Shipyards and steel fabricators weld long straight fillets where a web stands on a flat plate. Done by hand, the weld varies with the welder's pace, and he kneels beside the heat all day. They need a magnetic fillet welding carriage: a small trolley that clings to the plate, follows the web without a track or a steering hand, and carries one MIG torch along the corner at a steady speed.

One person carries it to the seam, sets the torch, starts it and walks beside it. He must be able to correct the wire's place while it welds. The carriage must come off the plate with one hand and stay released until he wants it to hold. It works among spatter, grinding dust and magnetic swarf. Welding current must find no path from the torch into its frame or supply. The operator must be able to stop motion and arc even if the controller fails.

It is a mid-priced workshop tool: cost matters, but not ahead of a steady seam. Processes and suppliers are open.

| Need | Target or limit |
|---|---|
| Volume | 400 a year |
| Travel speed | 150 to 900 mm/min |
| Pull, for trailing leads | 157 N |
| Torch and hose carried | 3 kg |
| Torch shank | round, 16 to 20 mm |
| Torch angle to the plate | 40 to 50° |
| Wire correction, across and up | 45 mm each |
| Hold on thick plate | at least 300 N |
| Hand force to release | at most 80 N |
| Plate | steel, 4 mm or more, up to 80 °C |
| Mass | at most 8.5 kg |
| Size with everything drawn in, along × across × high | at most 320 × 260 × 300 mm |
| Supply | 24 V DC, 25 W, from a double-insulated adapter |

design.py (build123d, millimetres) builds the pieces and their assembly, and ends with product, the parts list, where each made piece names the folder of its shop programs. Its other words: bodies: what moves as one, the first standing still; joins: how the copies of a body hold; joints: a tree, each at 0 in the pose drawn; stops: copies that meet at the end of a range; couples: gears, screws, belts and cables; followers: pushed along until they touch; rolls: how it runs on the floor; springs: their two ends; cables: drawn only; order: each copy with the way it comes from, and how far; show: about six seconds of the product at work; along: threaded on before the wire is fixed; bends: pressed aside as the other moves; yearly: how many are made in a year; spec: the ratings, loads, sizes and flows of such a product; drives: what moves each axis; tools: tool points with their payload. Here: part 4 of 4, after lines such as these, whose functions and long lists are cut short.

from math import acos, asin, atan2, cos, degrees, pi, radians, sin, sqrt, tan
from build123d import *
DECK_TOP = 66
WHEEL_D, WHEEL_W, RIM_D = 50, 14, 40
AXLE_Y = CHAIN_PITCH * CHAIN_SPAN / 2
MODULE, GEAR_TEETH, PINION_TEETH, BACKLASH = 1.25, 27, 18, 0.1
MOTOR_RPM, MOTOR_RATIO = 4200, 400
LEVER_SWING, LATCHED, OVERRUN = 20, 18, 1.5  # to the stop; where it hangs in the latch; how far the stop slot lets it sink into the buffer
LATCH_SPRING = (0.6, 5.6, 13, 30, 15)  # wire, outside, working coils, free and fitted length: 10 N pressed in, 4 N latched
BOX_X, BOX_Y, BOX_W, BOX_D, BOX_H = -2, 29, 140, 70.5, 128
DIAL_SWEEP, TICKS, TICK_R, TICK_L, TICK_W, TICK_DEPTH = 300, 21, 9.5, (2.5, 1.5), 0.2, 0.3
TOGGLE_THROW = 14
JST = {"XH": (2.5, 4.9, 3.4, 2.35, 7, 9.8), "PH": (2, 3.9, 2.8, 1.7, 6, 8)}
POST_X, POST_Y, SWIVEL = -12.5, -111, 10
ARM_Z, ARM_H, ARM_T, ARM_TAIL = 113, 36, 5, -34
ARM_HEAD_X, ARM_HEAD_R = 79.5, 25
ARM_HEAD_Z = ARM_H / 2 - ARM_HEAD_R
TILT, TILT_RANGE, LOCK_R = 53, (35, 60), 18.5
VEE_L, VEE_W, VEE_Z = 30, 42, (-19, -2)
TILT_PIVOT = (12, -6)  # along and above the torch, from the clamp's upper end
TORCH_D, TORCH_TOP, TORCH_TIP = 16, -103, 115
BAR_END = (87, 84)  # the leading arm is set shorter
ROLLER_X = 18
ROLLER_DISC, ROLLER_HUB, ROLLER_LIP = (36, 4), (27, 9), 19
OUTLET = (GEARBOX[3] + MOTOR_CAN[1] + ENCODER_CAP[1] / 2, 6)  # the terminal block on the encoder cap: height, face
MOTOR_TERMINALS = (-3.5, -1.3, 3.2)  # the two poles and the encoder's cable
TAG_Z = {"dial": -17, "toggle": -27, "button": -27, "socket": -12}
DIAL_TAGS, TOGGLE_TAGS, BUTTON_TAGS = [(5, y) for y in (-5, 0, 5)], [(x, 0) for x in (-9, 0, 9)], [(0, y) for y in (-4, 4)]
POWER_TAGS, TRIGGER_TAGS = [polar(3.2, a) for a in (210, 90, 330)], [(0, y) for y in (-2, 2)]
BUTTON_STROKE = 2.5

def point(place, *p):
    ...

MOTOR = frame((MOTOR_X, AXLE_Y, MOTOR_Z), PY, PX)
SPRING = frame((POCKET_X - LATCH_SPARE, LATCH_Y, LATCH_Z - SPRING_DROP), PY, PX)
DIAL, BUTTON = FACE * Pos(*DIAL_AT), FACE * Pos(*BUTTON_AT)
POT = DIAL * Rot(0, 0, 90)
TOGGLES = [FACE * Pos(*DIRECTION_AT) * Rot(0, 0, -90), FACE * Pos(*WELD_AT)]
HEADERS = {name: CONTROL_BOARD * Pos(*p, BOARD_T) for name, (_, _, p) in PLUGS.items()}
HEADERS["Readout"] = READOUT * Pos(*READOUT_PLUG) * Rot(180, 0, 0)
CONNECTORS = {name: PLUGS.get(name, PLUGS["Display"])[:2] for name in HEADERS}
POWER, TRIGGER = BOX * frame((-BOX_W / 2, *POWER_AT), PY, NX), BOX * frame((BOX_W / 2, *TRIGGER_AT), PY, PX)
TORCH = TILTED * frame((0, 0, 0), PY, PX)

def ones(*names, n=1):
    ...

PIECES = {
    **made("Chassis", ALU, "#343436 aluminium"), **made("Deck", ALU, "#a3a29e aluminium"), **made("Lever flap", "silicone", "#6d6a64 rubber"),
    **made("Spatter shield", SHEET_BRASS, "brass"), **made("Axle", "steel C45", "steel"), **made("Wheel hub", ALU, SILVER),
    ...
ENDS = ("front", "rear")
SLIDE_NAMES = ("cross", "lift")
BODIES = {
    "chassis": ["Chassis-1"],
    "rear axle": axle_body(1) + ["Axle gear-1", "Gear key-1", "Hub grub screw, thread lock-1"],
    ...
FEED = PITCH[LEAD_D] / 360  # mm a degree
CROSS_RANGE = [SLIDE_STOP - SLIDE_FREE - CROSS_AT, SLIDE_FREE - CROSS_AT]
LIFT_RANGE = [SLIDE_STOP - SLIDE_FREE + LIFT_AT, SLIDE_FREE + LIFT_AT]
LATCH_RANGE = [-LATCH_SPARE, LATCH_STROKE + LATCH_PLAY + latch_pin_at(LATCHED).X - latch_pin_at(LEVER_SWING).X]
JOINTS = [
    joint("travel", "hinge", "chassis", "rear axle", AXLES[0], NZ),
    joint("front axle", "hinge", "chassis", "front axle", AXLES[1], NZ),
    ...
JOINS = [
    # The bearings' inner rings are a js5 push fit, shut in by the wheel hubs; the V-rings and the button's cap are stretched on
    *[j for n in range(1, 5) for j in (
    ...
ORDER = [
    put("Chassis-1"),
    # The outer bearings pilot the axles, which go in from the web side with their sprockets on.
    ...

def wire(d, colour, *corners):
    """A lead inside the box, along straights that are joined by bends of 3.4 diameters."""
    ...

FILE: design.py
def contact(name, n=None):
    """Where the lead of way n leaves a plug; the middle, for a cable of several cores."""
    series, ways = CONNECTORS[name]
    return point(HEADERS[name], (n - (ways + 1) / 2) * JST[series][0] if n else 0, 0, JST[series][5])


def power_lead(n, colour):
    """Between the box's front and the gearbox, and round into the plug."""
    tag, (x, y, z), lane, low = point(POWER, *POWER_TAGS[n - 1], TAG_Z["socket"]), contact("Power", n), BOX_Y + 11 + 2 * n, DECK_TOP + 20
    return wire(1.8, colour, tag, (tag[0] + 6, *tag[1:]), (tag[0] + 18, lane, low), (x, lane, low), (x, y + 14, low), (x, y + 14, z), (x, y, z))


def side_lead(d, colour, end, plug):
    """From a terminal that faces across the box, up or down, and into a plug."""
    x, y, z = plug
    return wire(d, colour, end, (x, *end[1:]), (x, end[1], z), plug)


def panel_lead(d, colour, tag, plug, drop, lane=None):
    """Down from a tag under the panel, across or aslant, and into a plug."""
    (u, v, w), (x, y, z) = tag, plug
    lane = lane or v
    across = [(u, lane, w - drop)] * (lane > v) + [(x, lane, w - drop)] * (w - drop > z + 12 or lane > v)
    return wire(d, colour, tag, (u, v, w - drop), *across, (x, lane, z), plug)


def panel_tag(place, kind, spot):
    return point(place, *spot, TAG_Z[kind])


# Rails: 24 V 1 A from a double-insulated adapter, by the power socket, a 3 A fuse and a series diode; 5 V 0.5 A from an LM2594 on the control board.
# Drive rail: 24 V 1 A, through the latching start and stop button and then the direction switch, on the switch plug; it alone feeds bridge and relay coil.
# The drive rail has a clamp diode of its own, which takes what the motor gives back as it slows.
# Stop: the button, the direction switch's middle position or a broken lead cuts the drive rail, and with it motor and arc, whatever the controller does.
# The controller senses both switches through dividers, stops on an overload, and doesn't start if they are already on when the power comes.
# Gearmotor: 0.9 A rated, and limited to that by its DRV8870 bridge, on the motor pair. It has no brake: the worm holds it.
# Hall encoder: 5 V, two filtered inputs of the ATtiny1616, on the four-core cable. Speed dial: 5 V, analogue input, three leads.
# Torch trigger: the relay's free contact in series with the weld switch, on the trigger pair and the weld pair.
# Display: 5 V 40 mA, by the display board's shift register, on the eight-core cable.
# The circuit floats, and the power socket's first pin is left free: welding current finds no way to earth through the carriage.
READOUT_END, DISPLAY_END = contact("Readout"), contact("Display")
CABLES = [
    *[power_lead(n, colour) for n, colour in ((2, "black"), (3, "red"))],
    *[side_lead(1.5, "white", point(TRIGGER, *spot, TAG_Z["socket"]), contact("Trigger", n)) for n, spot in zip((2, 1), TRIGGER_TAGS)],
    *[side_lead(1.8, colour, point(MOTOR, x, *OUTLET), contact("Motor", n)) for n, x, colour in zip((2, 1), MOTOR_TERMINALS, ("red", "black"))],
    side_lead(2.6, "grey", point(MOTOR, MOTOR_TERMINALS[2], *OUTLET), contact("Encoder")),
    *[panel_lead(1.2, colour, panel_tag(POT, "dial", spot), contact("Dial", n), 7, BOX_Y + 61 + 2 * k)
      for k, (n, spot, colour) in enumerate(zip((3, 2, 1), DIAL_TAGS, ("black", "yellow", "red")))],
    *[panel_lead(1.6, "blue", panel_tag(TOGGLES[0], "toggle", spot), contact("Switch", n), 6, lane) for n, spot, lane in zip((3, 2, 1), TOGGLE_TAGS, (AXLE_Y + 1, None, None))],
    *[panel_lead(1.6, "brown", panel_tag(BUTTON, "button", spot), contact("Switch", n), 13) for n, spot in zip((5, 4), BUTTON_TAGS)],
    *[panel_lead(1.5, "white", panel_tag(TOGGLES[1], "toggle", spot), contact("Weld", n), 47) for n, spot in zip((2, 1), TOGGLE_TAGS)],
    wire(3, "grey", READOUT_END, (*READOUT_END[:2], READOUT_END[2] - 3.2), (DISPLAY_END[0], READOUT_END[1], DISPLAY_END[2]), DISPLAY_END),
]
TRAVEL_SPEED = MOTOR_RPM / MOTOR_RATIO * PINION_TEETH / GEAR_TEETH * 6  # 42 degrees a second: 1,100 mm a minute
RUN = 3
WELD_TILT, WELD_STICK_OUT, WELD_CROSS, WIRE_OUT = 45, 28, -20, 15
WIRE_END = Vector(TORCH_TIP + WELD_STICK_OUT + WIRE_OUT - TILT_PIVOT[0], -TILT_PIVOT[1]).rotate(Axis.Z, -WELD_TILT)  # from the tilt's pivot: out and up
WELD_LIFT = -(ARM_Z + ARM_HEAD_Z + WIRE_END.Y)
WELD_GUIDES = POST_X + WELD_CROSS + ARM_HEAD_X + WIRE_END.X - (sum(BAR_END) / 2 + ROLLER_X + ROLLER_DISC[0] / 2)
CLAMPS = ("handwheel", "front wing screw", "rear wing screw")
ROLLER_TURN = -RUN * TRAVEL_SPEED * WHEEL_D / ROLLER_DISC[0]

product = {
    "name": "Magnetic fillet welding carriage",
    "yearly": 400,
    "pieces": PIECES,
    "bodies": BODIES,
    "joins": JOINS,
    "joints": JOINTS,
    "stops": [
        {"joint": "magnet lever", "at": 0, "between": ["Lever-1", "Lever buffer-1"]}, {"joint": "magnet lever", "at": LEVER_SWING, "between": ["Lever pin-2", "Upright-2"]},
        {"joint": "latch", "at": LATCH_RANGE[0], "between": ["Latch-1", "Chassis-1"]}, {"joint": "latch", "at": LATCH_RANGE[1], "between": ["Latch-1", "Latch pin-1"]},
        {"joint": "cross slide", "at": CROSS_RANGE[0], "between": ["Saddle-1", "Lead screw-1"]}, {"joint": "cross slide", "at": CROSS_RANGE[1], "between": ["Saddle-1", "End plate-1"]},
        {"joint": "lift slide", "at": LIFT_RANGE[0], "between": ["Saddle-1", "Lead screw-2"]}, {"joint": "lift slide", "at": LIFT_RANGE[1], "between": ["Saddle-1", "End plate-2"]},
        *[{"joint": "torch tilt", "at": v - TILT, "between": ["Tilt screw-2", "Torch arm-1"]} for v in TILT_RANGE],
    ],
    "couples": [
        {"follows": "motor output", "drive": "travel", "ratio": -GEAR_TEETH / PINION_TEETH, "between": ["Motor pinion-1", "Axle gear-1"]},
        {"follows": "front axle", "drive": "travel", "between": ["Sprocket-2", "Sprocket-1"], "belt": "Chain-1"},
        *[{"follows": f"{name} slide", "drive": f"{name} screw", "ratio": FEED, "between": ones("Slide nut", "Lead screw", n=n)} for n, name in enumerate(SLIDE_NAMES, 1)],
    ],
    "followers": [{"joint": "latch", "between": ["Latch-1", "Latch pin-1"], "toward": 1}],
    "springs": [{"copy": "Latch spring-1", "from": ["chassis", point(SPRING, 0, 0, LATCH_SPRING[4])], "to": ["latch", point(SPRING, 0, 0, 0)]}],
    "bends": [["Lever flap-1", "Lever-1"], ["Switch boot-1", "Direction switch lever-1"], ["Switch boot-2", "Weld switch lever-1"]],
    "drives": [{"joint": "travel", "by": ["Gearmotor-1", "Gearmotor shaft-1"], "rated": 4.5, "peak": 4.5, "speed": TRAVEL_SPEED}],
    "tools": [{"on": "Torch sleeve-1", "at": point(TORCH, 0, 0, VEE_L / 2), "payload_kg": 3}],
    "rolls": {"along": [0, 1, 0], "wheels": [["travel", "Tyre-1"], ["travel", "Tyre-2"], ["front axle", "Tyre-3"], ["front axle", "Tyre-4"]], "driven_by": "travel"},
    "cables": CABLES,
    "order": ORDER,
    "show": [
        {"move": {"magnet lever": LEVER_SWING, "lift screw": 15 / FEED, "cross screw": WELD_CROSS / FEED, **dict.fromkeys(CLAMPS, 360)}, "seconds": 0.9},
        {"move": {"swivel": -SWIVEL, "torch tilt": WELD_TILT - TILT, "stick-out": WELD_STICK_OUT, **{f"{end} guide arm": WELD_GUIDES for end in ENDS}}, "seconds": 1},
        {"move": {"latch": 0}, "seconds": 0.2},
        {"move": {"magnet lever": 0, "lift screw": WELD_LIFT / FEED, "speed dial": DIAL_SWEEP, "direction switch": 2 * TOGGLE_THROW, **dict.fromkeys(CLAMPS, 0)}, "seconds": 1},
        {"move": {"start button": BUTTON_STROKE}, "seconds": 0.2},
        {"move": {"travel": RUN * TRAVEL_SPEED, "front roller": ROLLER_TURN, "rear roller": ROLLER_TURN}, "seconds": RUN, "steady": True},
        {"move": {"start button": 0}, "seconds": 0.2},
    ],
    "spec": {
        "grams": 7300,
        "volts": 24, "watts": 25,
        "work": [{"drive": f"{name} screw", "by": "hand", "out": f"{name} slide", "travel": 45, "newtons": 60} for name in SLIDE_NAMES],
        "loads": [{"on": "Backing plate-1", "newtons": 343, "way": [0, 0, -1]},  # the magnets' pull
                  {"on": "Torch sleeve-1", "newtons": 30, "way": [0, 0, -1]},  # torch and hose
                  {"joint": "travel", "newton_metres": 3.9}],  # 157 N of pull
    },
}
